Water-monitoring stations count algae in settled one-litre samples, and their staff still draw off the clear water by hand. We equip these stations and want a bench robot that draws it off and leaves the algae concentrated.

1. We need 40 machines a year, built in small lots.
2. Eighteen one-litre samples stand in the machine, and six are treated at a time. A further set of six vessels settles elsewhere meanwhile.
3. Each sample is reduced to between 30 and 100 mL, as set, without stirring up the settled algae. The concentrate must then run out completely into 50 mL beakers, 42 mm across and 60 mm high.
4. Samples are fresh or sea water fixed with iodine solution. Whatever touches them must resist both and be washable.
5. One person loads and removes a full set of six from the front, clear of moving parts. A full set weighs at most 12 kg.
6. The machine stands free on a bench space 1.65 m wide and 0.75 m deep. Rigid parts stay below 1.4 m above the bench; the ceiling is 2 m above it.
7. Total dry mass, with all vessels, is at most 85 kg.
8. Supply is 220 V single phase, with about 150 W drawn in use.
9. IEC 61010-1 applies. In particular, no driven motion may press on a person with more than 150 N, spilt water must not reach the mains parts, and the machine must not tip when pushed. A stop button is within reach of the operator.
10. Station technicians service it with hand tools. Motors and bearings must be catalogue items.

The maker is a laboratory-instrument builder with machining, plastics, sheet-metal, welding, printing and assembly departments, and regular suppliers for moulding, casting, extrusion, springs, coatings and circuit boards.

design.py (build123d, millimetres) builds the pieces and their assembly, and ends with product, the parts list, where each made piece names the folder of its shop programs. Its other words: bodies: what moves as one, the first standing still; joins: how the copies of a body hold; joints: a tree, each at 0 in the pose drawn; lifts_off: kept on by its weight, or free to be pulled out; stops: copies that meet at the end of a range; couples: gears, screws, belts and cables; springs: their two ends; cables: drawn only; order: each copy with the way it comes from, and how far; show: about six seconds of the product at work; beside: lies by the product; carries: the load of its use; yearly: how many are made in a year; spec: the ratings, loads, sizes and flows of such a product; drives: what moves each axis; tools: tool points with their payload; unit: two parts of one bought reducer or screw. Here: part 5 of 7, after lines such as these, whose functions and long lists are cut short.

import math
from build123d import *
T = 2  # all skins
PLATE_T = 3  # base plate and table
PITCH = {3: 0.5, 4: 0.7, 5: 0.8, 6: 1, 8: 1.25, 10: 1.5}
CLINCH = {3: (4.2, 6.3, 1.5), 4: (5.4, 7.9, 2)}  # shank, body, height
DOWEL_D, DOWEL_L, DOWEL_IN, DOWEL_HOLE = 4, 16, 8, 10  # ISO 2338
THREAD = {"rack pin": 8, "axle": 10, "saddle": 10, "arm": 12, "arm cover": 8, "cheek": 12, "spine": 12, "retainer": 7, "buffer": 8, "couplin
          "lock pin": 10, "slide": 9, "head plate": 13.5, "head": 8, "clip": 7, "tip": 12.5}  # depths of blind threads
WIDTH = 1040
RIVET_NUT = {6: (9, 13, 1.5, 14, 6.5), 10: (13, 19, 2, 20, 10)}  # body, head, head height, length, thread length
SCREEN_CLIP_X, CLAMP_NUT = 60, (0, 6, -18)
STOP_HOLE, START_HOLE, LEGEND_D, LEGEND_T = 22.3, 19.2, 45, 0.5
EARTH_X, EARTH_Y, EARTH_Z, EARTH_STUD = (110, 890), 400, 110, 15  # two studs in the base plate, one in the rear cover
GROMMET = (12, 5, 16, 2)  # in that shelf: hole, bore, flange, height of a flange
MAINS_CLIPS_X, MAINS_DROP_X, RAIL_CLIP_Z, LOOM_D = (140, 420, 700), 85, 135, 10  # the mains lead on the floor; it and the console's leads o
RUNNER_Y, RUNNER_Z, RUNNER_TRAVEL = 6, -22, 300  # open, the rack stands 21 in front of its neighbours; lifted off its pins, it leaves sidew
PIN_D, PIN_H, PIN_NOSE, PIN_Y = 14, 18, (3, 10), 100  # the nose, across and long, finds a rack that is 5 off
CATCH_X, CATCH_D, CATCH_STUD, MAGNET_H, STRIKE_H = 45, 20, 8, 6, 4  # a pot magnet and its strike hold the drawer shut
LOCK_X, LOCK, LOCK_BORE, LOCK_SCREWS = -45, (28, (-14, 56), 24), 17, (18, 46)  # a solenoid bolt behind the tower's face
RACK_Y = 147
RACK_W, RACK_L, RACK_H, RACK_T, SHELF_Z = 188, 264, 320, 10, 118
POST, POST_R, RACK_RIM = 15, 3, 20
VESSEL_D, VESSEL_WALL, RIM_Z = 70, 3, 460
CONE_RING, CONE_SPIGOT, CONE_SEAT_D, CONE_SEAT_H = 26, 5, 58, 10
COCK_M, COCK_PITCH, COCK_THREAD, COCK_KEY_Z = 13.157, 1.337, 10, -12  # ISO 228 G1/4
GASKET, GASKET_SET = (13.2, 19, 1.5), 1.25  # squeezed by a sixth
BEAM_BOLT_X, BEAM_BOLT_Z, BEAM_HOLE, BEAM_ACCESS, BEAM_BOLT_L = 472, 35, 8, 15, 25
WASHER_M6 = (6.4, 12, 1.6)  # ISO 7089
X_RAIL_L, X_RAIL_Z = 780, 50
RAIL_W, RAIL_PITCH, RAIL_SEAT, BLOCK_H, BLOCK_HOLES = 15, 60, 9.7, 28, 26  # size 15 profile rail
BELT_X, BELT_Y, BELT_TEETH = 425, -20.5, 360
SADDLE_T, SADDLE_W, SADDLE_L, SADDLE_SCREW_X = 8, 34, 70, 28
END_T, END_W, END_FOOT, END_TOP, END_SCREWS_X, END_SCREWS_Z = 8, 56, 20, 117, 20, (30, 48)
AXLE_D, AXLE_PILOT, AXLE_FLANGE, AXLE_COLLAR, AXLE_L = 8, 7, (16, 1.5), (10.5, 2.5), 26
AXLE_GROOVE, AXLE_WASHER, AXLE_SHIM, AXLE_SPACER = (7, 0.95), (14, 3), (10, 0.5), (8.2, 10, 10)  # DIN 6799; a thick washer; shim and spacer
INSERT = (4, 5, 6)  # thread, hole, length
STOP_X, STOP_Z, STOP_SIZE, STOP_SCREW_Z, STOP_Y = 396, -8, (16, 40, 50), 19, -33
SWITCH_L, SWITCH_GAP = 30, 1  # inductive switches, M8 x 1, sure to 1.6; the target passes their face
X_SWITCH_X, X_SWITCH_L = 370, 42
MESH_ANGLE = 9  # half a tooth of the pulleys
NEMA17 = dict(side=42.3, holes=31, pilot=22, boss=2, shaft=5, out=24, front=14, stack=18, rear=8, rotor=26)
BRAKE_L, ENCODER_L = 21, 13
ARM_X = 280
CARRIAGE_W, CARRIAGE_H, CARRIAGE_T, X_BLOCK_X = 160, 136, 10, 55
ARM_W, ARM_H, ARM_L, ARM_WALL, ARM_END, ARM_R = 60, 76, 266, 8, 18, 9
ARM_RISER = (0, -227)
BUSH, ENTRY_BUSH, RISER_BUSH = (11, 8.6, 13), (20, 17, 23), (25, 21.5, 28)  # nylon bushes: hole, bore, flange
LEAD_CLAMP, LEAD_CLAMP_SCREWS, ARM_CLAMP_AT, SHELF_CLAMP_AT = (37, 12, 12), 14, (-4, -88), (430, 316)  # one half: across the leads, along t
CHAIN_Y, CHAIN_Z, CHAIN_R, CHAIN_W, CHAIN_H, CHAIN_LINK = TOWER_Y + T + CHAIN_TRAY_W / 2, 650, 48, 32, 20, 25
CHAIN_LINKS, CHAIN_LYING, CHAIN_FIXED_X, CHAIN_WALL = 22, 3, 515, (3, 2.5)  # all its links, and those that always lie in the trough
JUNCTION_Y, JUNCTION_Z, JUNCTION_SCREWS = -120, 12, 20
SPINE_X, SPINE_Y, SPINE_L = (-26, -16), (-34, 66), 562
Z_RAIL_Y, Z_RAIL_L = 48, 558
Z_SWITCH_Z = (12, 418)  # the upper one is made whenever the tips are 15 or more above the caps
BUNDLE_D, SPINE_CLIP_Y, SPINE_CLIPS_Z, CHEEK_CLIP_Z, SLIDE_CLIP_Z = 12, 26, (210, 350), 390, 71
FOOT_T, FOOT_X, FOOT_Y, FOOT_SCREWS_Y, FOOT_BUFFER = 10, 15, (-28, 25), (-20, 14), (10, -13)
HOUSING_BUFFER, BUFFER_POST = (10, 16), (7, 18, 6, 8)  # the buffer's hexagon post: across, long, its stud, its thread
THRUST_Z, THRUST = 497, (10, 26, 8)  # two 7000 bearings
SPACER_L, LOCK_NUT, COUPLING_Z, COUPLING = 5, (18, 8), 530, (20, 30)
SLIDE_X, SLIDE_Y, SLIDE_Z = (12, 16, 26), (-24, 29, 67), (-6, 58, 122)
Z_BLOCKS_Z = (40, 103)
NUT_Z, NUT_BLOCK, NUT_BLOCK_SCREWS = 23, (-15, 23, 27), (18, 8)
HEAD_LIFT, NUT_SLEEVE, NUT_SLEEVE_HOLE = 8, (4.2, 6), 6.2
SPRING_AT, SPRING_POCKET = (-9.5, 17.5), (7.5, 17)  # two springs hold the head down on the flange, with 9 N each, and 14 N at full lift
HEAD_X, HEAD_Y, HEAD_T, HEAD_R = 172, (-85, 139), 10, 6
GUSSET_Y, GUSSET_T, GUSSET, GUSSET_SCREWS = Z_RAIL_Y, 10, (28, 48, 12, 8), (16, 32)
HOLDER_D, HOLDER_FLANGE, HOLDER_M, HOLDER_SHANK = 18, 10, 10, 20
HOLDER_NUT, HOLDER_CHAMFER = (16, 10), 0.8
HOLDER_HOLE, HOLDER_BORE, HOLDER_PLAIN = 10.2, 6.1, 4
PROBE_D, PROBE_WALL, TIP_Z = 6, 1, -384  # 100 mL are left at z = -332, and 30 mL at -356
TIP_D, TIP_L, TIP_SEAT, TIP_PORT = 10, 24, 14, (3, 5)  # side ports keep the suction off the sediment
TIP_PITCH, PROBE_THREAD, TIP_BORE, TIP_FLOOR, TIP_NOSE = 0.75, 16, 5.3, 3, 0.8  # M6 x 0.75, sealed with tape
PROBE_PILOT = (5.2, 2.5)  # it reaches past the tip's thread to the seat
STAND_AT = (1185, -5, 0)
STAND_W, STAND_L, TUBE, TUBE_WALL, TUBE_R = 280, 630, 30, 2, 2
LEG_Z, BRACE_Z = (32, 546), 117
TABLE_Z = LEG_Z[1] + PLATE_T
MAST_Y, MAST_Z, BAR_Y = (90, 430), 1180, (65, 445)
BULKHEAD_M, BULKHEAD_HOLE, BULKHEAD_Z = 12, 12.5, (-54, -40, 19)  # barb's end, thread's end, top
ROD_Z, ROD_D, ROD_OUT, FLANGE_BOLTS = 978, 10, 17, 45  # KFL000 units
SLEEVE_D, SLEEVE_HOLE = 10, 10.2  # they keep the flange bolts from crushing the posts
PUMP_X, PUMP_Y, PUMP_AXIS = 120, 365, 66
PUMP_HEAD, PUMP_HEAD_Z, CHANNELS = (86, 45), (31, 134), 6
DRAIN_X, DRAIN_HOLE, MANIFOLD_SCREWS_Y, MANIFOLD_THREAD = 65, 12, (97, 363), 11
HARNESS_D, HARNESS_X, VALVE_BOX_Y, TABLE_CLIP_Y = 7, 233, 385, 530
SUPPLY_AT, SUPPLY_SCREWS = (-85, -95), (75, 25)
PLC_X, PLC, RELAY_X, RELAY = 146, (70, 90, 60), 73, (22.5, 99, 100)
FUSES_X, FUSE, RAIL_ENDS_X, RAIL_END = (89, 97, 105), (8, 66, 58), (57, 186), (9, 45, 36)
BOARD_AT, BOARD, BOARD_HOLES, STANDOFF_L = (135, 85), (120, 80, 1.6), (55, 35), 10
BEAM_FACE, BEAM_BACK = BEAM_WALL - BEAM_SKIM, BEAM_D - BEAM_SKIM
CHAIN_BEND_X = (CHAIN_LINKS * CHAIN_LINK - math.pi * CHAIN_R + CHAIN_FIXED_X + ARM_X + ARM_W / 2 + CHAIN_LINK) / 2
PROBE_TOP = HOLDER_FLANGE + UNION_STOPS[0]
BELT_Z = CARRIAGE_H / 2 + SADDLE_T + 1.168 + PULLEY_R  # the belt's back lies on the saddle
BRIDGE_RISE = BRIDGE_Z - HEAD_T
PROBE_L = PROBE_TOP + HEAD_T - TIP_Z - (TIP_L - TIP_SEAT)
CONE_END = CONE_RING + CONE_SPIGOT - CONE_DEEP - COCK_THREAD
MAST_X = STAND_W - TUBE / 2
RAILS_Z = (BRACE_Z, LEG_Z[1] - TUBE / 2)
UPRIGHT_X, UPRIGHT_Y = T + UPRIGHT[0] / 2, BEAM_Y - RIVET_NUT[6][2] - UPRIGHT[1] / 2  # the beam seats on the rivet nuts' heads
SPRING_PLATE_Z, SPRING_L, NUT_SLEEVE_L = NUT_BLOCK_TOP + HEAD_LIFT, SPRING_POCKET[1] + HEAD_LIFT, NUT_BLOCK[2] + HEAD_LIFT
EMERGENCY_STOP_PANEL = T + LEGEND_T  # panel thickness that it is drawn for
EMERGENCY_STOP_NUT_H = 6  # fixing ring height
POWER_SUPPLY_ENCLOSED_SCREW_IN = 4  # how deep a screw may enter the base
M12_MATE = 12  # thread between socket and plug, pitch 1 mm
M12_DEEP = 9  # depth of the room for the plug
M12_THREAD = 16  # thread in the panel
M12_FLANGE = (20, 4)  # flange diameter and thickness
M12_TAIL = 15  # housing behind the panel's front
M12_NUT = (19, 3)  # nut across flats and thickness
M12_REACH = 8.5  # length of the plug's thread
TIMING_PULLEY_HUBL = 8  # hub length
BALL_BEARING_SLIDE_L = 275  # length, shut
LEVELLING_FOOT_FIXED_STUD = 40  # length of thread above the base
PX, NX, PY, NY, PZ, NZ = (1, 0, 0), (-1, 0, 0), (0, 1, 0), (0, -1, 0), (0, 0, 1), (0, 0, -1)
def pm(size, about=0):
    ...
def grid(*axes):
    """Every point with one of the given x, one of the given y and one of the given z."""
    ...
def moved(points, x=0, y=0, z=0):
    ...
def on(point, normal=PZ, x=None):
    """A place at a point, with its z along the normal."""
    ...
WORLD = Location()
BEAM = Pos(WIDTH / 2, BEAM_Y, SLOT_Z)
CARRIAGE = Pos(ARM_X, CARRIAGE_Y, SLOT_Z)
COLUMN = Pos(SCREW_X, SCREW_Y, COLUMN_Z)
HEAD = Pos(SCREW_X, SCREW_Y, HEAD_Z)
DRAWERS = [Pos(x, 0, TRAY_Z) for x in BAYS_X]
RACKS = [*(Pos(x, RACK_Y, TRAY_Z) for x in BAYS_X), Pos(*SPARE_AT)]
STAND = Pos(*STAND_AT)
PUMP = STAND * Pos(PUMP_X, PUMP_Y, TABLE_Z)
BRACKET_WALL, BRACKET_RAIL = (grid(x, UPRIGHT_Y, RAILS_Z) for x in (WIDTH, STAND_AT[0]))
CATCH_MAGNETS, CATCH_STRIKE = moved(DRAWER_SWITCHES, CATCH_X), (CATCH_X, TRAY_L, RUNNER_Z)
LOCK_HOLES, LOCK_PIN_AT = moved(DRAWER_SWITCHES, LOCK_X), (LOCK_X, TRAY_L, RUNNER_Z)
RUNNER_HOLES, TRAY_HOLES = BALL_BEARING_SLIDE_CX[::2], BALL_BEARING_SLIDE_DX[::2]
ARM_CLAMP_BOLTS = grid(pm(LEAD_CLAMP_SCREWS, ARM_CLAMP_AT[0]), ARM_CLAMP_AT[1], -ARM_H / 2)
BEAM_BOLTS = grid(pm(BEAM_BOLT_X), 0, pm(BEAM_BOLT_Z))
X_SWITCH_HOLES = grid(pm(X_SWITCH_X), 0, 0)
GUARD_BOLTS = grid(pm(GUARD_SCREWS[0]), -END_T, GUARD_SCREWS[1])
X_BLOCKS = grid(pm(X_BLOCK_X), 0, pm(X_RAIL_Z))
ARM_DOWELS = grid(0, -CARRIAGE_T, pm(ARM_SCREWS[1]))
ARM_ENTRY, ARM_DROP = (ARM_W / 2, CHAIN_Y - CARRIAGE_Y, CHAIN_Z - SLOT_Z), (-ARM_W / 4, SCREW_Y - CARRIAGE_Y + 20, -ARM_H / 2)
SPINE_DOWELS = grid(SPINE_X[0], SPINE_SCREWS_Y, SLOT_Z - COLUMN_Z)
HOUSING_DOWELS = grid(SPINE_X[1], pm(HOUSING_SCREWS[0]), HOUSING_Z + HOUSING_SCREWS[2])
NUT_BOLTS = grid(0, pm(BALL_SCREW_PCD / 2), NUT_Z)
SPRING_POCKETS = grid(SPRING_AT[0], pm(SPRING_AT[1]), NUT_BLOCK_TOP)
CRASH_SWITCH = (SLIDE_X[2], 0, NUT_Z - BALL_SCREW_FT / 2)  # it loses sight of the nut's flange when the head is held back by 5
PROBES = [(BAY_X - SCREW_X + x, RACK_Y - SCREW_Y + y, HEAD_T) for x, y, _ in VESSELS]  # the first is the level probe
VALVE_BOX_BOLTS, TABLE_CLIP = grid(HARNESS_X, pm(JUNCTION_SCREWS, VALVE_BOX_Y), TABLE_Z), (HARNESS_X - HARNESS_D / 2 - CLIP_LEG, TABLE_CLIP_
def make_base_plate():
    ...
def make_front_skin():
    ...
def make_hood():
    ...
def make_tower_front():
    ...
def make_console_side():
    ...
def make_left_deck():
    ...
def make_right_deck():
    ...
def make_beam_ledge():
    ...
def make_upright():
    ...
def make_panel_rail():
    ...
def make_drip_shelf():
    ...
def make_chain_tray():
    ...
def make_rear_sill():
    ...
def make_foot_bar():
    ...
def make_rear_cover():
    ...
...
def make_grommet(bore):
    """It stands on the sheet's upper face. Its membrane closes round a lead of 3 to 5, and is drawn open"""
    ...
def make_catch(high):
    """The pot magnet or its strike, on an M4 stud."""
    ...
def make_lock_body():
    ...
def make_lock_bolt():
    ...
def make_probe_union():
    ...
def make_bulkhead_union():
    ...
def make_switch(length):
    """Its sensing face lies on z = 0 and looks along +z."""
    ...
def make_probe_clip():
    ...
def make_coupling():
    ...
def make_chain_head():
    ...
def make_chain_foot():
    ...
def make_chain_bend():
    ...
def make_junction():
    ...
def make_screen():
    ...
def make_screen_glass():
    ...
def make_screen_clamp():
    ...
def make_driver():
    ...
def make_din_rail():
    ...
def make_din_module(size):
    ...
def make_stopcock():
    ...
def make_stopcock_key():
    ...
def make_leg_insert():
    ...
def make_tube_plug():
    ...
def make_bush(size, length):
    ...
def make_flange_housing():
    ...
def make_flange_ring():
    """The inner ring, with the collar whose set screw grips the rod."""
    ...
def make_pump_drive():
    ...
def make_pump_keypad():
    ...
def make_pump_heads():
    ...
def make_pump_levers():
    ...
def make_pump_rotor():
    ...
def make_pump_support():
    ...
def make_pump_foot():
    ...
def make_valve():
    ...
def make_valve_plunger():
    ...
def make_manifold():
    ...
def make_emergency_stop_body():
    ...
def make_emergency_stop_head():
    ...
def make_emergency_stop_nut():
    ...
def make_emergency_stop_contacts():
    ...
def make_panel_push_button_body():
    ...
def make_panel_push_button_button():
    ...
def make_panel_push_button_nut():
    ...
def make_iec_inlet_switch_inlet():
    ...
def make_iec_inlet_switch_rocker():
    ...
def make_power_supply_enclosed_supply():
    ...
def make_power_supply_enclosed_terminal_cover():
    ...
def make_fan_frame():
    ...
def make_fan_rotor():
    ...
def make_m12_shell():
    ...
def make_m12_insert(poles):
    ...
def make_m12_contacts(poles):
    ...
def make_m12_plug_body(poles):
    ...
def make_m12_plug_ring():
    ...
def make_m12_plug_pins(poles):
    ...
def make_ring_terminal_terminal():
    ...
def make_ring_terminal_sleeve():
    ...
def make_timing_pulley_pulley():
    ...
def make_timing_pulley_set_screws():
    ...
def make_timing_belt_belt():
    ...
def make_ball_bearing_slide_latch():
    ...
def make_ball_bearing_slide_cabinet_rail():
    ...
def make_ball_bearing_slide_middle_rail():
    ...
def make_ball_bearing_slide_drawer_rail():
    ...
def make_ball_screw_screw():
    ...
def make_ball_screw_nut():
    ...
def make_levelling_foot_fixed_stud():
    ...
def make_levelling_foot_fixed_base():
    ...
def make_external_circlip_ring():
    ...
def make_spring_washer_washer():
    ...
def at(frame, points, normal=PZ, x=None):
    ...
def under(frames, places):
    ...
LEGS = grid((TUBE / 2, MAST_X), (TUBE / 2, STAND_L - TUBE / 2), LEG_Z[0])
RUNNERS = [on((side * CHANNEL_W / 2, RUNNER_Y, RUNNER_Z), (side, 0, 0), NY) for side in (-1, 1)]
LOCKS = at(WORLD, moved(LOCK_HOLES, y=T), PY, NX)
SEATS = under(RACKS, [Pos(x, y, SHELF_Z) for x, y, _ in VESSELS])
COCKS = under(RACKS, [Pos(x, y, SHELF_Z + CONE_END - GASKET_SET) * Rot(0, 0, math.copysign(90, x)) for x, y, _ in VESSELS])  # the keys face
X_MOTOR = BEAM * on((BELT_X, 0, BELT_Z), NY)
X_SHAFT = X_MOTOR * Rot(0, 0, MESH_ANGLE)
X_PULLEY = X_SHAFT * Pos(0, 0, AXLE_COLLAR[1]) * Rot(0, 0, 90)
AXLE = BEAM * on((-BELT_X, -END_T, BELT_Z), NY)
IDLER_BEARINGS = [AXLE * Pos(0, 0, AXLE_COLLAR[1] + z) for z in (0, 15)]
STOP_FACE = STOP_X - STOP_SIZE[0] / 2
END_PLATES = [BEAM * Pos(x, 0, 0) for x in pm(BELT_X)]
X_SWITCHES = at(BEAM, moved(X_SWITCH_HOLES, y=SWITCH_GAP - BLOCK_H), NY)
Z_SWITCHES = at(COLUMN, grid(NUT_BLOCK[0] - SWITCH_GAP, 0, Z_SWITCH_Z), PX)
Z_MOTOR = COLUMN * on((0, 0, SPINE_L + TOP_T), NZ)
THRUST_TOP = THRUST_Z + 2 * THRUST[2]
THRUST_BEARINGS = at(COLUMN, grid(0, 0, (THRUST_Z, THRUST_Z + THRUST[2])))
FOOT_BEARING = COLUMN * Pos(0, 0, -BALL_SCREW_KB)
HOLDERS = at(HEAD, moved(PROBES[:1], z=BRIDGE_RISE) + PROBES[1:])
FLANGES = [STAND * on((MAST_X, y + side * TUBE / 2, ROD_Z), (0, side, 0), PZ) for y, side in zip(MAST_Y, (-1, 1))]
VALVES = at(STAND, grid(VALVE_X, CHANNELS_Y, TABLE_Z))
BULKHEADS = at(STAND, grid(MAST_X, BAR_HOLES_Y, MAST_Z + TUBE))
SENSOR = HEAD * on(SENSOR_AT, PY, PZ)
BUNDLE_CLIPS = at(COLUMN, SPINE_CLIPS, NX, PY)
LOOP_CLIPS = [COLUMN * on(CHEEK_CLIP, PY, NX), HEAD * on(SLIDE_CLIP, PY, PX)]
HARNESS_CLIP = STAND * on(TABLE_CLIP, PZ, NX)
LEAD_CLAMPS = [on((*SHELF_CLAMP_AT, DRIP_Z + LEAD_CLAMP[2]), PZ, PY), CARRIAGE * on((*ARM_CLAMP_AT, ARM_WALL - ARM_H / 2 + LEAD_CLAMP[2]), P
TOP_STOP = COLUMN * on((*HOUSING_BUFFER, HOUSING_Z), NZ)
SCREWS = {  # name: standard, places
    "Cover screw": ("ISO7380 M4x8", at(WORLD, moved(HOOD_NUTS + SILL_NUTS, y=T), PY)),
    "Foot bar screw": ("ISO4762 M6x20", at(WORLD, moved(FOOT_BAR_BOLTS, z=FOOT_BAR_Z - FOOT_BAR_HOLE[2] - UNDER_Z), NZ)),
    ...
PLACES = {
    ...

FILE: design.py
    "Channel nut": under(DRAWERS, under(RUNNERS, [on((-y, 0, -T), NZ) for y in RUNNER_HOLES])),
    **dict.fromkeys(("Lock body", "Lock bolt"), LOCKS),
    "Lock pin": under(DRAWERS, [on(LOCK_PIN_AT, PY)]),
    "Catch magnet": at(WORLD, CATCH_MAGNETS, NY),
    "Magnet nut": at(WORLD, moved(CATCH_MAGNETS, y=T), PY),
    "Catch strike": under(DRAWERS, [on(CATCH_STRIKE, PY)]),
    "Strike nut": under(DRAWERS, at(WORLD, moved([CATCH_STRIKE], y=-T), NY)),
    "Rack pin": under(DRAWERS, [Pos(0, y, 0) for y in pm(PIN_Y, RACK_Y)]),
    "Rack foot": RACKS,
    "Rack shelf": under(RACKS, [Pos(0, 0, SHELF_Z - RACK_T)]),
    "Rack top": under(RACKS, [Pos(0, 0, RACK_H - RACK_T)]),
    "Rack post": under(RACKS, [on((x, y, 0), PZ, PX if y < 0 else NX) for x, y, _ in grid(pm((RACK_W - POST) / 2), pm((RACK_L - POST) / 2), 0)]),
    "Vessel cone": SEATS,
    "Vessel tube": under(SEATS, [Pos(0, 0, CONE_RING)]),
    "Vessel cap": under(SEATS, [Pos(0, 0, RIM_Z - SHELF_Z)]),
    **dict.fromkeys(("Stopcock", "Stopcock key", "Stopcock gasket"), COCKS),
    # X axis
    "X beam": [BEAM],
    "Beam bolt": at(BEAM, moved(BEAM_BOLTS, y=BEAM_FACE), PY),
    "Beam bush": at(BEAM, moved(X_SWITCH_HOLES, y=BEAM_BACK), PY),
    "X rail": at(BEAM, grid(0, 0, pm(X_RAIL_Z)), NY),
    "X block": [CARRIAGE * on((x, BLOCK_H, z), NY, PX if x > 0 else NX) for x, _, z in X_BLOCKS],  # nipples outward
    "X motor plate": END_PLATES[1:],
    "Idler plate": END_PLATES[:1],
    "Pulley guard": END_PLATES,
    "Guard insert": under(END_PLATES, at(WORLD, GUARD_BOLTS, PY)),
    "X motor case": [X_MOTOR],
    "X motor output": [X_SHAFT],
    **dict.fromkeys(("X pulley", "X pulley set screws"), [X_PULLEY]),
    "X belt": [BEAM * on((-BELT_X, BELT_Y, BELT_Z), NY)],
    "Idler axle": [AXLE],
    "Axle washer": at(AXLE, [(0, 0, -END_T)], NZ),
    "Idler pulley": [AXLE * Pos(0, 0, AXLE_COLLAR[1] - TIMING_PULLEY_HUBL) * Rot(0, 0, MESH_ANGLE)],
    **dict.fromkeys(("Idler bearing inner ring", "Idler bearing outer ring"), IDLER_BEARINGS),
    "Axle shim": [AXLE * Pos(0, 0, GROOVE_Z - AXLE_SHIM[1])],
    "Axle spacer": [IDLER_BEARINGS[1] * Pos(0, 0, -AXLE_SPACER[2])],
    "Axle clip": [AXLE * Pos(0, 0, GROOVE_Z + 0.025)],
    "Stop block": [BEAM * Pos(x, 0, STOP_Z) for x in pm(STOP_X)],
    "X buffer": [BEAM * on((side * STOP_FACE, STOP_Y, STOP_Z), (-side, 0, 0)) for side in (-1, 1)],
    "X home switch": X_SWITCHES,
    "X switch nut": at(BEAM, X_SWITCH_HOLES, NY),
    **dict.fromkeys(("Carriage plate", "Belt saddle", "Arm", "Arm cover"), [CARRIAGE]),
    "Arm dowel": at(CARRIAGE, moved(ARM_DOWELS, y=-DOWEL_IN), PY),
    "Belt clamp": [CARRIAGE * Pos(0, BLOCK_H + BELT_Y, CARRIAGE_H / 2 + SADDLE_T)],
    "Signal junction": [CARRIAGE * on((ARM_W / 2 - ARM_WALL, JUNCTION_Y, JUNCTION_Z), NX)],
    "Riser bush": [CARRIAGE * Pos(*ARM_RISER, ARM_H / 2)],
    "Drop bush": [CARRIAGE * on(ARM_DROP, NZ)],
    "Entry bush": at(CARRIAGE, moved([ARM_ENTRY], -ARM_WALL), NX),
    "Lead clamp": under(LEAD_CLAMPS, [WORLD, Rot(180, 0, 0)]),
    "Arm clamp nut": at(CARRIAGE, moved(ARM_CLAMP_BOLTS, z=ARM_WALL + 2 * LEAD_CLAMP[2])),
    "Chain head": [Pos(ARM_X + ARM_W / 2, CHAIN_Y, CHAIN_Z)],
    "Chain bend": [Pos(CHAIN_BEND_X, CHAIN_Y, CHAIN_Z - CHAIN_R)],
    "Chain foot": [Pos(CHAIN_FIXED_X, CHAIN_Y, CHAIN_Z - 2 * CHAIN_R)],
    # Z axis
    **dict.fromkeys(("Spine", "Front cheek", "Rear cheek", "Column foot", "Bearing housing", "Z motor plate", "Coupling cover", "Rail guard"), [COLUMN]),
    "Spine dowel": at(COLUMN, moved(SPINE_DOWELS, DOWEL_IN), NX),
    "Housing dowel": at(COLUMN, moved(HOUSING_DOWELS, -DOWEL_IN), PX),
    "Z rail": [COLUMN * on((SPINE_X[1], Z_RAIL_Y, SPINE_L / 2), PX, PZ)],
    "Z block": [HEAD * on((SPINE_X[1], Z_RAIL_Y, z), PX, way) for z, way in zip(Z_BLOCKS_Z, (NZ, PZ))],  # nipples outward
    "Ball screw": [COLUMN * on((0, 0, THRUST_Z), NZ)],
    "Ball nut": [HEAD * on((0, 0, NUT_Z), PZ, NY)],  # its nipple faces the spine
    **dict.fromkeys(("Thrust bearing inner ring", "Thrust bearing outer ring"), THRUST_BEARINGS),
    **dict.fromkeys(("Foot bearing inner ring", "Foot bearing outer ring"), [FOOT_BEARING]),
    "Screw circlip": [FOOT_BEARING * Pos(0, 0, -0.85)],
    "Bearing retainer": [COLUMN * Pos(0, 0, THRUST_TOP)],
    "Bearing spacer": [COLUMN * Pos(0, 0, THRUST_TOP)],
    "Bearing lock nut": [COLUMN * Pos(0, 0, THRUST_TOP + SPACER_L)],
    "Coupling": [COLUMN * Pos(0, 0, COUPLING_Z)],
    **dict.fromkeys(("Z motor case", "Z motor stator", "Z motor rotor", "Z brake", "Z encoder", "Z motor plug"), [Z_MOTOR]),
    "Buffer post": [TOP_STOP],
    "Z buffer": [COLUMN * Pos(*FOOT_BUFFER, 0), TOP_STOP * Pos(0, 0, BUFFER_POST[1])],
    "Z home switch": Z_SWITCHES,
    "Z switch nut": at(COLUMN, grid(SPINE_X[0], 0, Z_SWITCH_Z), NX),
    "Bundle clip": BUNDLE_CLIPS,
    "Loop clip": LOOP_CLIPS,
    # head
    **dict.fromkeys(("Z slide", "Nut block", "Head plate", "Probe bridge"), [HEAD]),
    "Head gusset": at(HEAD, grid(SLIDE_X[2], GUSSET_Y, HEAD_T)),
    "Nut sleeve": at(HEAD, NUT_BOLTS),
    "Spring plate": [HEAD * Pos(0, 0, SPRING_PLATE_Z)],
    "Head spring": at(HEAD, moved(SPRING_POCKETS, z=-SPRING_POCKET[1])),
    "Crash switch": at(HEAD, moved([CRASH_SWITCH], SLIDE_X[1] - SLIDE_X[2]), NX),
    "Crash switch nut": at(HEAD, [CRASH_SWITCH], PX),
    "Level detector": [SENSOR],
    "Probe holder": HOLDERS,
    "Holder nut": under(HOLDERS, [on((0, 0, -HEAD_T), NZ)]),
    "Level probe": under(HOLDERS[:1], [Pos(0, 0, PROBE_TOP)]),
    "Probe clip": under(HOLDERS[:1], [on((0, 0, -HOLDER_SHANK - 7), PZ, NY)]),
    "Probe union": under(HOLDERS, [Pos(0, 0, HOLDER_FLANGE)]),
    "Probe": under(HOLDERS[1:], [Pos(0, 0, PROBE_TOP)]),
    "Probe tip": at(HEAD, moved(PROBES, z=TIP_Z - HEAD_T)),
    # pump stand
    "Stand leg": at(STAND, LEGS),
    "Long rail": at(STAND, grid((TUBE / 2, MAST_X), TUBE, RAILS_Z), PY),
    "Cross rail": at(STAND, grid(TUBE, (TUBE / 2, STAND_L - TUBE / 2), RAILS_Z), PX),
    "Stand table": [STAND],
    "Rail rivet nut": at(WORLD, BRACKET_RAIL, NX),
    "Stand bracket": [Pos((WIDTH + STAND_AT[0]) / 2, UPRIGHT_Y, 0)],
    "Bracket bolt": at(WORLD, moved(BRACKET_WALL, RIVET_NUT[6][2] + PLATE_T), PX) + at(WORLD, moved(BRACKET_RAIL, -RIVET_NUT[6][2] - PLATE_T), NX),
    "Mast post": at(STAND, grid(MAST_X, MAST_Y, TABLE_Z)),
    "Mast bar": [STAND * on((MAST_X, BAR_Y[0], MAST_Z + TUBE / 2), PY)],
    "Bar plug": [STAND * on((MAST_X, y, MAST_Z + TUBE / 2), way) for y, way in zip(BAR_Y, (NY, PY))],
    "Bulkhead union": BULKHEADS,
    "Bulkhead nut": under(BULKHEADS, [on((0, 0, -TUBE), NZ)]),
    "Leg insert": at(STAND, LEGS),
    **dict.fromkeys(("Flange bearing housing", "Flange bearing ring"), FLANGES),
    **{name: under(FLANGES, at(WORLD, grid(pm(FLANGE_BOLTS / 2), 0, z), NZ)) for name, z in (("Flange sleeve", 0), ("Flange washer", -TUBE), ("Flange nut", -TUBE - WASHER_M6[2]))},
    "Guide rod": [STAND * on((MAST_X, ROD_Y[0], ROD_Z), PY)],
    **dict.fromkeys(("Pump drive", "Pump keypad", "Pump heads", "Pump levers"), [PUMP]),
    "Pump rotor": [PUMP * on((0, 0, PUMP_AXIS), NY)],
    "Pump support": [PUMP * Pos(0, -CHANNELS * PUMP_HEAD[1], 0)],
    "Pump foot": at(PUMP, grid(pm(22), -CHANNELS * PUMP_HEAD[1] - 6, 0)),
    **dict.fromkeys(("Pinch valve", "Pinch valve plunger"), VALVES),
    "Valve box": [STAND * on((HARNESS_X, VALVE_BOX_Y, TABLE_Z), PZ, PY)],
    "Harness clip": [HARNESS_CLIP],
    "Table nut": at(STAND, moved([*VALVE_BOX_BOLTS, TABLE_CLIP], z=-PLATE_T), NZ),
    "Waste manifold": [STAND * Pos(DRAIN_X, 0, LEG_Z[1])],
    **{name: places for name, (_, places) in SCREWS.items()},
}


def copies(name, piece=None):
    """A piece at each of its places; screws are drawn by their standard."""
    piece = piece or make_screw(SCREWS[name][0])
    return [place * piece for place in PLACES[name]]


if __name__ == "__main__":
    assembly = Compound(children=[
        *copies("Base plate", make_base_plate()),  # Base plate
        *copies("Front skin", make_front_skin()),  # Front skin
        *copies("Hood", make_hood()),  # Hood
        *copies("Tower front", make_tower_front()),  # Tower front
        *copies("Console side", make_console_side()),  # Console side
        *copies("Left deck", make_left_deck()),  # Left deck
        *copies("Right deck", make_right_deck()),  # Right deck
        *copies("Upright", make_upright()),  # Upright
        *copies("Beam ledge", make_beam_ledge()),  # Beam ledge
        *copies("Panel rail", make_panel_rail()),  # Panel rail
        *copies("Drip shelf", make_drip_shelf()),  # Drip shelf
        *copies("Chain tray", make_chain_tray()),  # Chain tray
        *copies("Rear sill", make_rear_sill()),  # Rear sill
        *copies("Rear cover", make_rear_cover()),  # Rear cover
        *copies("Hood nut", make_clinch_nut(4)),  # Hood nut
        *copies("Base nut", make_clinch_nut(4)),  # Base nut
        *copies("Sill nut", make_clinch_nut(4)),  # Sill nut
        *copies("Panel rail nut", make_clinch_nut(4)),  # Panel rail nut
        *copies("Chain tray nut", make_clinch_nut(4)),  # Chain tray nut
        *copies("Rail clip nut", make_clinch_nut(4)),  # Rail clip nut
        *copies("Shelf nut", make_clinch_nut(4)),  # Shelf nut
        *copies("Shelf grommet", make_grommet(GROMMET[1])),  # Shelf grommet
        *copies("Shelf plug", make_grommet(0)),  # Shelf plug
        *copies("Beam rivet nut", make_rivet_nut(6)),  # Beam rivet nut
        *copies("Foot rivet nut", make_rivet_nut(10)),  # Foot rivet nut
        *copies("Bar rivet nut", make_rivet_nut(6)),  # Bar rivet nut
        *copies("Wall rivet nut", make_rivet_nut(6)),  # Wall rivet nut
        *copies("Foot bar", make_foot_bar()),  # Foot bar
        *copies("Foot stud", make_levelling_foot_fixed_stud()),  # Foot stud
        *copies("Foot base", make_levelling_foot_fixed_base()),  # Foot base
        *copies("Foot lock nut", make_nut(10, 16, 5)),  # Foot lock nut
        *copies("Screen", make_screen()),  # Screen
        *copies("Screen glass", make_screen_glass()),  # Screen glass
        *copies("Screen clamp", make_screen_clamp()),  # Screen clamp
        *copies("Stop legend", make_ring(STOP_HOLE, LEGEND_D, LEGEND_T)),  # Stop legend
        *copies("Stop body", make_emergency_stop_body()),  # Stop body
        *copies("Stop head", make_emergency_stop_head()),  # Stop head
        *copies("Stop nut", make_emergency_stop_nut()),  # Stop nut
        *copies("Stop contacts", make_emergency_stop_contacts()),  # Stop contacts
        *copies("Start body", make_panel_push_button_body()),  # Start body
        *copies("Start button", make_panel_push_button_button()),  # Start button
        *copies("Start nut", make_panel_push_button_nut()),  # Start nut
        *copies("Mains inlet", make_iec_inlet_switch_inlet()),  # Mains inlet
        *copies("Mains rocker", make_iec_inlet_switch_rocker()),  # Mains rocker
        *copies("Inlet nut", make_nut(3, 5.5, 2.4)),  # Inlet nut
        *copies("Pump socket shell", make_m12_shell()),  # Pump socket shell
        *copies("Pump socket insert", make_m12_insert(4)),  # Pump socket insert
        *copies("Pump socket contacts", make_m12_contacts(4)),  # Pump socket contacts
        *copies("Pump socket nut", make_nut(M12_THREAD, *M12_NUT)),  # Pump socket nut
        *copies("Pump plug body", make_m12_plug_body(4)),  # Pump plug body
        *copies("Pump plug ring", make_m12_plug_ring()),  # Pump plug ring
        *copies("Pump plug pins", make_m12_plug_pins(4)),  # Pump plug pins
        *copies("Valve socket shell", make_m12_shell()),  # Valve socket shell
        *copies("Valve socket insert", make_m12_insert(8)),  # Valve socket insert
        *copies("Valve socket contacts", make_m12_contacts(8)),  # Valve socket contacts
        *copies("Valve socket nut", make_nut(M12_THREAD, *M12_NUT)),  # Valve socket nut
        *copies("Valve plug body", make_m12_plug_body(8)),  # Valve plug body
        *copies("Valve plug ring", make_m12_plug_ring()),  # Valve plug ring
        *copies("Valve plug pins", make_m12_plug_pins(8)),  # Valve plug pins
        *copies("Earth stud", make_stud(4, EARTH_STUD)),  # Earth stud
        *copies("Earth washer", make_spring_washer_washer()),  # Earth washer
        *copies("Earth nut", make_nut(4, 7, 3.2)),  # Earth nut
        *copies("Earth terminal", make_ring_terminal_terminal()),  # Earth terminal
        *copies("Earth terminal sleeve", make_ring_terminal_sleeve()),  # Earth terminal sleeve
        *copies("Fan frame", make_fan_frame()),  # Fan frame
        *copies("Fan rotor", make_fan_rotor()),  # Fan rotor
        *copies("Fan nut", make_lock_nut()),  # Fan nut

        *copies("Electrics panel", make_electrics_panel()),  # Electrics panel
        *copies("Panel nut", make_clinch_nut(4)),  # Panel nut
        *copies("Board standoff", make_ring(3, CLINCH[3][0], STANDOFF_L)),  # Board standoff
        *copies("Interface board", make_interface_board()),  # Interface board
        *copies("Power supply", make_power_supply_enclosed_supply()),  # Power supply
        *copies("Terminal cover", make_power_supply_enclosed_terminal_cover()),  # Terminal cover
        *copies("X driver", make_driver()),  # X driver
        *copies("Z driver", make_driver()),  # Z driver
        *copies("DIN rail", make_din_rail()),  # DIN rail
        *copies("PLC", make_din_module(PLC)),  # PLC
        *copies("Safety relay", make_din_module(RELAY)),  # Safety relay
        *copies("Fuse terminal", make_din_module(FUSE)),  # Fuse terminal
        *copies("Rail end", make_din_module(RAIL_END)),  # Rail end
        *copies("Mains clip", make_p_clip(HARNESS_D)),  # Mains clip
        *copies("Loom clip", make_p_clip(LOOM_D)),  # Loom clip
        *copies("Drawer switch", make_switch(SWITCH_L)),  # Drawer switch
        *copies("Drawer switch nut", make_nut(8, 13, 4)),  # Drawer switch nut
        *copies("Drawer front", make_drawer_front()),  # Drawer front
        *copies("Drawer tray", make_drawer_tray()),  # Drawer tray
        *copies("Drawer corner", make_drawer_corner()),  # Drawer corner
        *copies("Front stiffener", make_front_stiffener()),  # Front stiffener
        *copies("Slide channel", make_slide_channel()),  # Slide channel
        *copies("Wall slide rail", make_ball_bearing_slide_cabinet_rail()),  # Wall slide rail
        *copies("Middle slide rail", make_ball_bearing_slide_middle_rail()),  # Middle slide rail
        *copies("Slide latch", make_ball_bearing_slide_latch()),  # Slide latch
        *copies("Tray slide rail", make_ball_bearing_slide_drawer_rail()),  # Tray slide rail
        *copies("Tray nut", make_clinch_nut(4)),  # Tray nut
        *copies("Channel nut", make_clinch_nut(4)),  # Channel nut
        *copies("Lock body", make_lock_body()),  # Lock body
        *copies("Lock bolt", make_lock_bolt()),  # Lock bolt
        *copies("Lock pin", make_lock_pin()),  # Lock pin
        *copies("Catch magnet", make_catch(MAGNET_H)),  # Catch magnet
        *copies("Magnet nut", make_lock_nut()),  # Magnet nut
        *copies("Catch strike", make_catch(STRIKE_H)),  # Catch strike
        *copies("Strike nut", make_lock_nut()),  # Strike nut
        *copies("Rack pin", make_rack_pin()),  # Rack pin
        *copies("Rack foot", make_rack_foot()),  # Rack foot
        *copies("Rack shelf", make_rack_shelf()),  # Rack shelf
        *copies("Rack top", make_rack_top()),  # Rack top
        *copies("Rack post", make_rack_post()),  # Rack post
        *copies("Vessel cone", make_vessel_cone()),  # Vessel cone
        *copies("Vessel tube", make_vessel_tube()),  # Vessel tube
        *copies("Vessel cap", make_vessel_cap()),  # Vessel cap
        *copies("Stopcock", make_stopcock()),  # Stopcock
        *copies("Stopcock key", make_stopcock_key()),  # Stopcock key
        *copies("Stopcock gasket", make_ring(*GASKET)),  # Stopcock gasket
        *copies("X beam", make_x_beam()),  # X beam
        *copies("Beam bolt", make_beam_bolt()),  # Beam bolt
        *copies("Beam bush", make_bush(BUSH, 6)),  # Beam bush
        *copies("X rail", make_profile_rail(X_RAIL_L)),  # X rail
        *copies("X block", make_rail_block()),  # X block
        *copies("X motor plate", make_x_motor_plate()),  # X motor plate
        *copies("Idler plate", make_idler_plate()),  # Idler plate
        *copies("Pulley guard", make_pulley_guard()),  # Pulley guard
        *copies("Guard insert", make_insert()),  # Guard insert
        *copies("X motor case", make_x_motor_case()),  # X motor case
        *copies("X motor output", make_x_motor_output()),  # X motor output
        *copies("X pulley", make_timing_pulley_pulley()),  # X pulley
        *copies("X pulley set screws", make_timing_pulley_set_screws()),  # X pulley set screws
        *copies("X belt", make_timing_belt_belt()),  # X belt
        *copies("Idler axle", make_idler_axle()),  # Idler axle
        *copies("Axle washer", make_ring(4.3, *AXLE_WASHER)),  # Axle washer
        *copies("Idler pulley", make_idler_pulley()),  # Idler pulley
        *copies("Idler bearing inner ring", make_ring(8, 10.6, 5)),  # Idler bearing inner ring
        *copies("Idler bearing outer ring", make_ring(10.8, 16, 5)),  # Idler bearing outer ring
        *copies("Axle shim", make_ring(AXLE_D, *AXLE_SHIM)),  # Axle shim
        *copies("Axle spacer", make_ring(*AXLE_SPACER)),  # Axle spacer
        *copies("Axle clip", make_clip(7, 14, 0.9)),  # Axle clip
        *copies("Stop block", make_stop_block()),  # Stop block
        *copies("X buffer", make_buffer()),  # X buffer
        *copies("X home switch", make_switch(X_SWITCH_L)),  # X home switch
        *copies("X switch nut", make_nut(8, 13, 4)),  # X switch nut
        *copies("Carriage plate", make_carriage_plate()),  # Carriage plate
        *copies("Belt saddle", make_belt_saddle()),  # Belt saddle
        *copies("Arm", make_arm()),  # Arm
        *copies("Arm cover", make_arm_cover()),  # Arm cover
        *copies("Arm dowel", make_pin(DOWEL_D, DOWEL_L)),  # Arm dowel
        *copies("Belt clamp", make_belt_clamp()),  # Belt clamp
        *copies("Signal junction", make_junction()),  # Signal junction
        *copies("Riser bush", make_bush(RISER_BUSH, ARM_WALL + 1)),  # Riser bush
        *copies("Drop bush", make_bush(BUSH, ARM_WALL + 1)),  # Drop bush
        *copies("Entry bush", make_bush(ENTRY_BUSH, ARM_WALL)),  # Entry bush
        *copies("Lead clamp", make_lead_clamp()),  # Lead clamp
        *copies("Arm clamp nut", make_lock_nut()),  # Arm clamp nut
        *copies("Chain head", make_chain_head()),  # Chain head
        *copies("Chain bend", make_chain_bend()),  # Chain bend
        *copies("Chain foot", make_chain_foot()),  # Chain foot
        *copies("Spine", make_spine()),  # Spine
        *copies("Front cheek", make_front_cheek()),  # Front cheek
        *copies("Rear cheek", make_rear_cheek()),  # Rear cheek
        *copies("Column foot", make_column_foot()),  # Column foot
        *copies("Bearing housing", make_bearing_housing()),  # Bearing housing
        *copies("Z motor plate", make_z_motor_plate()),  # Z motor plate
        *copies("Coupling cover", make_coupling_cover()),  # Coupling cover
        *copies("Rail guard", make_rail_guard()),  # Rail guard
        *copies("Spine dowel", make_pin(DOWEL_D, DOWEL_L)),  # Spine dowel
        *copies("Housing dowel", make_pin(DOWEL_D, DOWEL_L)),  # Housing dowel
        *copies("Z rail", make_profile_rail(Z_RAIL_L)),  # Z rail
        *copies("Z block", make_rail_block()),  # Z block
        *copies("Ball screw", make_ball_screw_screw()),  # Ball screw
        *copies("Ball nut", make_ball_screw_nut()),  # Ball nut
        *copies("Thrust bearing inner ring", make_ring(THRUST[0], 15.6, THRUST[2])),  # Thrust bearing inner ring
        *copies("Thrust bearing outer ring", make_ring(15.8, THRUST[1], THRUST[2])),  # Thrust bearing outer ring
        *copies("Foot bearing inner ring", make_ring(8, 12.5, 7)),  # Foot bearing inner ring
        *copies("Foot bearing outer ring", make_ring(12.7, 22, 7)),  # Foot bearing outer ring
        *copies("Screw circlip", make_external_circlip_ring()),  # Screw circlip
        *copies("Bearing retainer", make_bearing_retainer()),  # Bearing retainer
        *copies("Bearing spacer", make_ring(THRUST[0] + 0.1, 15, SPACER_L)),  # Bearing spacer
        *copies("Bearing lock nut", make_nut(THRUST[0], 16, LOCK_NUT[1])),  # Bearing lock nut
        *copies("Coupling", make_coupling()),  # Coupling
        *copies("Z motor case", make_motor_caps(NEMA17)),  # Z motor case
        *copies("Z motor stator", make_motor_stator(NEMA17)),  # Z motor stator
        *copies("Z motor rotor", make_motor_rotor(NEMA17, BRAKE_L + ENCODER_L - 3)),  # Z motor rotor
        *copies("Z brake", make_z_brake()),  # Z brake
        *copies("Z encoder", make_z_encoder()),  # Z encoder
        *copies("Z motor plug", make_z_motor_plug()),  # Z motor plug
        *copies("Z buffer", make_buffer()),  # Z buffer
        *copies("Buffer post", make_buffer_post()),  # Buffer post
        *copies("Z home switch", make_switch(SWITCH_L)),  # Z home switch
        *copies("Z switch nut", make_nut(8, 13, 4)),  # Z switch nut
        *copies("Bundle clip", make_p_clip(BUNDLE_D)),  # Bundle clip
        *copies("Loop clip", make_p_clip(3)),  # Loop clip
        *copies("Z slide", make_z_slide()),  # Z slide
        *copies("Nut block", make_nut_block()),  # Nut block
        *copies("Nut sleeve", make_ring(*NUT_SLEEVE, NUT_SLEEVE_L)),  # Nut sleeve
        *copies("Spring plate", make_spring_plate()),  # Spring plate
        *copies("Head spring", make_head_spring()),  # Head spring
        *copies("Crash switch", make_switch(SWITCH_L)),  # Crash switch
        *copies("Crash switch nut", make_nut(8, 13, 4)),  # Crash switch nut
        *copies("Level detector", make_junction()),  # Level detector
        *copies("Head plate", make_head_plate()),  # Head plate
        *copies("Probe bridge", make_probe_bridge()),  # Probe bridge
        *copies("Head gusset", make_head_gusset()),  # Head gusset
        *copies("Probe holder", make_probe_holder()),  # Probe holder
        *copies("Holder nut", make_holder_nut()),  # Holder nut
        *copies("Level probe", make_level_probe()),  # Level probe
        *copies("Probe clip", make_probe_clip()),  # Probe clip
        *copies("Probe", make_probe()),  # Probe
        *copies("Probe tip", make_probe_tip()),  # Probe tip
        *copies("Probe union", make_probe_union()),  # Probe union
        *copies("Stand leg", make_stand_leg()),  # Stand leg
        *copies("Long rail", make_long_rail()),  # Long rail
        *copies("Cross rail", make_cross_rail()),  # Cross rail
        *copies("Stand table", make_stand_table()),  # Stand table
        *copies("Rail rivet nut", make_rivet_nut(6)),  # Rail rivet nut
        *copies("Stand bracket", make_stand_bracket()),  # Stand bracket
        *copies("Bracket bolt", make_beam_bolt()),  # Bracket bolt
        *copies("Mast post", make_mast_post()),  # Mast post
        *copies("Mast bar", make_mast_bar()),  # Mast bar
        *copies("Bar plug", make_tube_plug()),  # Bar plug
        *copies("Bulkhead union", make_bulkhead_union()),  # Bulkhead union
        *copies("Bulkhead nut", make_nut(BULKHEAD_M, 17, 5)),  # Bulkhead nut
        *copies("Leg insert", make_leg_insert()),  # Leg insert
        *copies("Flange bearing housing", make_flange_housing()),  # Flange bearing housing
        *copies("Flange bearing ring", make_flange_ring()),  # Flange bearing ring
        *copies("Flange sleeve", make_ring(6.3, SLEEVE_D, TUBE)),  # Flange sleeve
        *copies("Flange washer", make_ring(*WASHER_M6)),  # Flange washer
        *copies("Flange nut", make_nut(6, 10, 5.2)),  # Flange nut
        *copies("Guide rod", make_guide_rod()),  # Guide rod
        *copies("Pump drive", make_pump_drive()),  # Pump drive
        *copies("Pump keypad", make_pump_keypad()),  # Pump keypad
        *copies("Pump heads", make_pump_heads()),  # Pump heads
        *copies("Pump levers", make_pump_levers()),  # Pump levers
        *copies("Pump rotor", make_pump_rotor()),  # Pump rotor
        *copies("Pump support", make_pump_support()),  # Pump support
        *copies("Pump foot", make_pump_foot()),  # Pump foot
        *copies("Pinch valve", make_valve()),  # Pinch valve
        *copies("Pinch valve plunger", make_valve_plunger()),  # Pinch valve plunger
        *copies("Valve box", make_junction()),  # Valve box
        *copies("Harness clip", make_p_clip(HARNESS_D)),  # Harness clip
        *copies("Table nut", make_clinch_nut(4)),  # Table nut
        *copies("Waste manifold", make_manifold()),  # Waste manifold
        *copies("Cover screw"),  # Cover screw
        *copies("Foot bar screw"),  # Foot bar screw
        *copies("Fan screw"),  # Fan screw
        *copies("Inlet screw"),  # Inlet screw
        *copies("Screen clamp screw"),  # Screen clamp screw
        *copies("Panel screw"),  # Panel screw
        *copies("Supply screw"),  # Supply screw
        *copies("Driver screw"),  # Driver screw
        *copies("DIN rail screw"),  # DIN rail screw
        *copies("Board screw"),  # Board screw
        *copies("Wall slide screw"),  # Wall slide screw
        *copies("Channel screw"),  # Channel screw
        *copies("Tray slide screw with thread lock"),  # Tray slide screw with thread lock
        *copies("Rack pin screw with thread lock"),  # Rack pin screw with thread lock
        *copies("Lock pin screw with thread lock"),  # Lock pin screw with thread lock
        *copies("Lock screw"),  # Lock screw
        *copies("Levelling screw"),  # Levelling screw
        *copies("X rail screw"),  # X rail screw
        *copies("End plate screw"),  # End plate screw
        *copies("X motor screw"),  # X motor screw
        *copies("Axle screw"),  # Axle screw
        *copies("Jack screw"),  # Jack screw
        *copies("Guard screw"),  # Guard screw
        *copies("Stop block screw"),  # Stop block screw
        *copies("X block screw"),  # X block screw
        *copies("Arm bolt"),  # Arm bolt
        *copies("Saddle screw"),  # Saddle screw
        *copies("Belt clamp screw"),  # Belt clamp screw
        *copies("Arm cover screw"),  # Arm cover screw
        *copies("Junction screw"),  # Junction screw
        *copies("Chain head screw"),  # Chain head screw
        *copies("Chain foot screw"),  # Chain foot screw
        *copies("Shelf clamp screw"),  # Shelf clamp screw
        *copies("Arm clamp screw"),  # Arm clamp screw
        *copies("Housing clip screw"),  # Housing clip screw
        *copies("Rail guard screw"),  # Rail guard screw
        *copies("Spring plate screw"),  # Spring plate screw
        *copies("Spine bolt"),  # Spine bolt
        *copies("Z rail screw"),  # Z rail screw
        *copies("Housing bolt"),  # Housing bolt
        *copies("Retainer screw"),  # Retainer screw
        *copies("Foot bolt"),  # Foot bolt
        *copies("Top bolt"),  # Top bolt
        *copies("Z motor screw"),  # Z motor screw
        *copies("Coupling cover screw"),  # Coupling cover screw
        *copies("Cheek screw"),  # Cheek screw
        *copies("Column clip screw"),  # Column clip screw
        *copies("Slide clip screw"),  # Slide clip screw
        *copies("Z block screw"),  # Z block screw
        *copies("Nut block screw"),  # Nut block screw
        *copies("Level detector screw"),  # Level detector screw
        *copies("Head plate screw"),  # Head plate screw
        *copies("Gusset back screw"),  # Gusset back screw
        *copies("Head underside screw"),  # Head underside screw
        *copies("Probe set screw"),  # Probe set screw
        *copies("Flange bolt"),  # Flange bolt
        *copies("Rod set screw"),  # Rod set screw
        *copies("Valve screw"),  # Valve screw
        *copies("Manifold screw"),  # Manifold screw
        *copies("Pump screw"),  # Pump screw
        *copies("Valve box screw"),  # Valve box screw
        *copies("Harness clip screw"),  # Harness clip screw
    ])


# ======== the product
WHITE, BLACK = "#e9e8e1 paint", "#17181a anodised"
SHEET, SECTION, PLATE = "aluminium 5052-H32", "aluminium 6063-T6", "aluminium 6061-T6"


def made(material, finish, *names, **more):
    return {name: {"folder": name.lower().replace(" ", "_"), "material": material, "finish": finish, **more} for name in names}


def standard(size, *names):
    return {name: {"bought": size} for name in names}


def unit(sold_as, parts):
    """The parts of a bought unit: material, finish, grams and threads of each."""
    return {name: {"bought": sold_as, "material": material, "finish": finish, "grams": grams, **({"threads": threads} if threads else {})}
            for name, (material, finish, grams, *threads) in parts.items()}


def thread(male, d, start, end, pitch=None):
    return {"male": male, "d": d, "pitch": pitch or PITCH[d], "from": list(start), "to": list(end)}


def tapped(d, points, deep):
    return [thread(False, d, p, q) for p, q in zip(points, moved(points, z=deep))]


def along(male, d, z0, z1, pitch=None):
    return thread(male, d, (0, 0, z0), (0, 0, z1), pitch)


def switch(name, length, grams):
    return unit(f"inductive proximity switch M8 x 1 x {length}, 24 V, NPN, flush, 2 mm on all metals", {name: ("brass", "nickel", grams, along(True, 8, -0.5, -length, 1))})


def probe_thread(length):
    return [along(True, PROBE_D, PROBE_PILOT[1] - length, PROBE_THREAD - length, TIP_PITCH)]


def connector(name, poles, rating):
    """The panel socket and its cable plug."""
    return {**unit(f"circular connector M12 A, {poles} pins, female, panel, front mount, IP67, {rating}", {
                f"{name} socket shell": ("brass", "nickel", 18, along(True, M12_THREAD, -M12_TAIL, 0, 1.5), along(False, M12_MATE, M12_FLANGE[1] - M12_DEEP, M12_FLANGE[1], 1)),
                f"{name} socket insert": ("PA6", "black plastic", 2), f"{name} socket contacts": ("brass", "gold", 0.8), f"{name} socket nut": ("brass", "nickel", 2.8, along(False, M12_THREAD, 0, M12_NUT[1], 1.5))}),
            **unit(f"circular cable plug M12 A, {poles} pins, straight, for 6 to 8 mm cable, IP67, {rating}", {
                f"{name} plug body": ("PA6", "black plastic", 9), f"{name} plug ring": ("brass", "nickel", 13.5, along(True, M12_MATE, 0, M12_REACH, 1)), f"{name} plug pins": ("brass", "gold", 0.4)})}


PIECES = {
    **made(SHEET, WHITE, "Base plate", "Front skin", "Hood", "Tower front", "Console side", "Left deck", "Right deck", "Panel rail", "Drip shelf", "Chain tray", "Rear sill",
           "Rear cover", "Drawer front", "Drawer tray", "Stand table", "Stand bracket"),
    **made(SHEET, "aluminium", "Electrics panel"),
    **made(SHEET, "anodised aluminium", "Slide channel"),
    **made(SHEET, BLACK, "Arm cover", "Coupling cover", "Rail guard", "Front cheek", "Rear cheek"),
    **made(SECTION, WHITE, "Upright", "Beam ledge", "Drawer corner", "Front stiffener", "Stand leg", "Long rail", "Cross rail", "Mast post", "Mast bar"),
    **made(SECTION, BLACK, "X beam", threads=[thread(False, 8, p, q, 1) for p, q in zip(X_SWITCH_HOLES, moved(X_SWITCH_HOLES, y=BEAM_FACE))]),
    **made("PETG", "black plastic", "Pulley guard", "Lead clamp"),
    **made(PLATE, BLACK, "Foot bar", "X motor plate", "Idler plate", "Stop block", "Carriage plate", "Belt saddle", "Arm", "Column foot", "Bearing housing", "Bearing retainer",
           "Z motor plate", "Nut block", "Head plate", "Head gusset", "Probe bridge"),
    **made(PLATE, BLACK, "Z slide", threads=[thread(False, 8, CRASH_SWITCH, (SLIDE_X[1], *CRASH_SWITCH[1:]), 1)]),
    **made(PLATE, BLACK, "Spine", threads=[thread(False, 8, (SPINE_X[0], 0, z), (SPINE_X[1], 0, z), 1) for z in Z_SWITCH_Z]),
    **made("stainless steel 304", "stainless steel", "Rack pin", "Lock pin", "Idler axle", "Spring plate", "Head spring"),
    **made("hardened shaft steel", "chrome", "Guide rod"),
    **made("stainless steel 316", "stainless steel", "Probe", threads=probe_thread(PROBE_L)),
    **made("stainless steel 316", "stainless steel", "Level probe", threads=probe_thread(PROBE_L + BRIDGE_RISE)),
    **made("PP", "white plastic", "Rack foot", "Rack shelf", "Rack top", "Rack post"),
    **made("acrylic", "clear", "Vessel tube"),
    **made("acrylic", "clear", "Vessel cone", threads=[along(False, COCK_M, CONE_END, CONE_END + COCK_THREAD, COCK_PITCH)]),
    **made("PP", "#b5303c plastic", "Vessel cap"),
    **made("acetal (POM)", "white plastic", "Probe holder", threads=[along(True, HOLDER_M, -HOLDER_SHANK, -HOLDER_PLAIN, 1)]),
    **made("acetal (POM)", "#b5303c plastic", "Holder nut", threads=[along(False, HOLDER_M, 0, HOLDER_NUT[1], 1)]),
    **made("PTFE", "white plastic", "Probe tip", threads=[along(False, PROBE_D, TIP_L - THREAD["tip"], TIP_L, TIP_PITCH)]),
    **made("FR4", "green plastic", "Interface board"),
    **{name: {"bought": size} for name, (size, _) in SCREWS.items()},
    **standard("CLINCH M4", "Base nut", "Channel nut", "Hood nut", "Sill nut", "Panel rail nut", "Rail clip nut", "Shelf nut", "Chain tray nut", "Panel nut", "Tray nut", "Table nut"),
    **standard(f"INSERT M4x{INSERT[2]}", "Guard insert"),
    **standard(f"STANDOFF M3x{STANDOFF_L}", "Board standoff"),
    **standard(f"STUD M4x{EARTH_STUD}", "Earth stud"),
    **standard("ISO4032 M3", "Inlet nut"),
    **standard("ISO4032 M4", "Earth nut"),
    **standard("ISO10511 M4", "Fan nut", "Magnet nut", "Strike nut", "Arm clamp nut"),
    **standard("ISO4032 M6", "Flange nut"),
    **standard("ISO7089 M6", "Flange washer"),
    **standard("ISO4035 M8x1", "Drawer switch nut", "X switch nut", "Z switch nut", "Crash switch nut"),
    **standard("ISO4035 M10", "Foot lock nut"),
    **standard(f"ISO2338 {DOWEL_D}x{DOWEL_L}", "Arm dowel", "Spine dowel", "Housing dowel"),
    **{name: entry for use in ("Beam", "Bracket") for name, entry in unit(f"socket cap screw M6 x {BEAM_BOLT_L} with captive washer, ISO 10644", {
        f"{use} bolt": ("steel", "zinc steel", 9, along(True, 6, WASHER_M6[2] - BEAM_BOLT_L, 0))}).items()},
    **standard("DIN6799 7", "Axle clip"),
    **standard("BEARING 688", "Idler bearing inner ring", "Idler bearing outer ring"),
    **standard("BEARING 608", "Foot bearing inner ring", "Foot bearing outer ring"),
    **{name: entry for use, grip in (("Beam", ""), ("Bar", ""), ("Rail", ""), ("Wall", ", for 3 to 5.5 mm")) for name, entry in unit(f"rivet nut M6, flat head{grip}", {
        f"{use} rivet nut": ("steel", "zinc steel", 4, along(False, 6, -RIVET_NUT[6][3], RIVET_NUT[6][4] - RIVET_NUT[6][3]))}).items()},
    **unit("rivet nut M10, flat head", {"Foot rivet nut": ("steel", "zinc steel", 10, along(False, 10, -RIVET_NUT[10][3], RIVET_NUT[10][4] - RIVET_NUT[10][3]))}),
    **unit("levelling foot, fixed base M10 x 40, base 40, 150 kg", {"Foot stud": ("steel", "zinc steel", 27, along(True, 10, 0, LEVELLING_FOOT_FIXED_STUD)), "Foot base": ("PA6", "black plastic", 7)}),
    **unit("touch panel 7 inch, 24 V 6 W, RS-485, with clamps", {"Screen": ("ABS", "#86888b plastic", 480), "Screen glass": ("glass", "#39424b plastic", 40), "Screen clamp": ("PA6", "black plastic", 2, *tapped(4, [CLAMP_NUT], 8))}),
    **unit("self-adhesive legend disc for a 22 mm stop button", {"Stop legend": ("PVC", "#d9b92c plastic", 1)}),
    **unit("emergency stop button 22 mm, mushroom head 30, twist release, two NC contacts 6 A", {
        "Stop body": ("PA6", "black plastic", 14, along(True, 22, -13, -0.5, 1.5)), "Stop head": ("PA6", "red plastic", 9),
        "Stop nut": ("PA6", "grey plastic", 4, along(False, 22, -EMERGENCY_STOP_PANEL - EMERGENCY_STOP_NUT_H, -EMERGENCY_STOP_PANEL, 1.5)), "Stop contacts": ("PA6", "grey plastic", 28)}),
    **unit("panel push button 19 mm, momentary, flush, 5 A", {
        "Start body": ("aluminium", BLACK, 22, along(True, 19, 0, -16, 1)), "Start button": ("aluminium", BLACK, 4), "Start nut": ("brass", "nickel", 4, along(False, 19, -2, -5, 1))}),
    **unit("IEC appliance inlet with switch and fuse, C14, 10 A, screwed", {"Mains inlet": ("PA6", "black plastic", 28), "Mains rocker": ("PC", "red plastic", 1.5)}),
    **connector("Pump", 4, "250 V, 4 A"), **connector("Valve", 8, "30 V, 2 A"),
    **unit("crimp ring terminal M4, blue, 1.5-2.5 mm2", {"Earth terminal": ("copper", "tin", 0.7), "Earth terminal sleeve": ("PVC", "blue plastic", 0.1)}),
    **unit("spring lock washer M4, DIN 127 B, 4.1 x 7.6 x 0.9", {"Earth washer": ("zinc steel", "zinc steel", 0.2)}),
    **unit("axial fan 80 x 80 x 25, 24 V 2.4 W, 64 m3/h", {"Fan frame": ("PBT-GF30", "black plastic", 44), "Fan rotor": ("PBT-GF30", "dark grey plastic", 30)}),
    **unit("enclosed power supply 24 V 200 W, 8.8 A, 215 x 115 x 30", {
        "Power supply": ("aluminium", "aluminium", 660, *tapped(4, grid(pm(SUPPLY_SCREWS[0]), pm(SUPPLY_SCREWS[1]), 0), POWER_SUPPLY_ENCLOSED_SCREW_IN)), "Terminal cover": ("PC", "clear", 3)}),
    **{name: entry for axis in "XZ" for name, entry in unit("closed-loop stepper driver, 20 to 50 V, 3 A peak, encoder input, alarm output", {f"{axis} driver": ("aluminium", "black plastic", 230)}).items()},
    **unit("DIN rail EN 60715, 35 x 7.5, cut to length", {"DIN rail": ("steel", "zinc steel", 52)}),
    **unit("PLC 24 V 8 W, 16 inputs, 16 transistor outputs of 0.5 A with two pulse trains, two RS-485 ports", {"PLC": ("ABS", "light grey plastic", 260)}),
    **unit("DIN rail fuse terminal for a 5 x 20 fuse, 6.3 A", {"Fuse terminal": ("PA6", "black plastic", 18)}),
    **unit("DIN rail end bracket", {"Rail end": ("PA6", "grey plastic", 9)}),
    **unit("safety relay 24 V 2 W, two channels, three paths of 6 A with two forced contacts in each, one signalling contact", {"Safety relay": ("PA6", "yellow plastic", 160)}),
    **switch("Drawer switch", SWITCH_L, 14), **switch("X home switch", X_SWITCH_L, 17), **switch("Z home switch", SWITCH_L, 14), **switch("Crash switch", SWITCH_L, 14),
    **unit(f"ball-bearing drawer slide 35 x {BALL_BEARING_SLIDE_L}, over-extension, opens {RUNNER_TRAVEL}, with end stops, 20 kg", {
        "Wall slide rail": ("steel", "zinc steel", 102), "Middle slide rail": ("steel", "zinc steel", 96), "Slide latch": ("acetal (POM)", "black plastic", 0.1), "Tray slide rail": ("steel", "zinc steel", 77)}),
    **unit("solenoid bolt 24 V 5 W, shut by its spring, stroke 5, holds 500 N, with diode and two contacts that are made while the pin is home", {
        "Lock body": ("zinc", "zinc steel", 130, *tapped(4, grid(0, LOCK_SCREWS, 0), 7)), "Lock bolt": ("stainless steel 304", "stainless steel", 8)}),
    **unit("ferrite pot magnet 20 x 6 on an M4 stud, 30 N", {"Catch magnet": ("steel", "zinc steel", 11, along(True, 4, -CATCH_STUD, 0))}),
    **unit("steel strike 20 x 4 for a pot magnet, on an M4 stud", {"Catch strike": ("steel", "zinc steel", 10.5, along(True, 4, -CATCH_STUD, 0))}),
    **unit("stopcock G1/4, 4 mm bore, funnel inlet, PP with PTFE key", {"Stopcock": ("PP", "white plastic", 7, along(True, COCK_M, 0, COCK_THREAD + GASKET_SET, COCK_PITCH)), "Stopcock key": ("PTFE", "white plastic", 6)}),
    **unit("flat gasket 13.2 x 19 x 1.5 for G1/4, FKM", {"Stopcock gasket": ("rubber FKM", "black rubber", 0.4)}),
    **unit(f"profile rail size 15, {X_RAIL_L} long, black chromed", {"X rail": ("bearing steel", "blackened steel", round(1.45 * X_RAIL_L))}),
    **unit(f"profile rail size 15, {Z_RAIL_L} long, black chromed", {"Z rail": ("bearing steel", "blackened steel", round(1.45 * Z_RAIL_L))}),
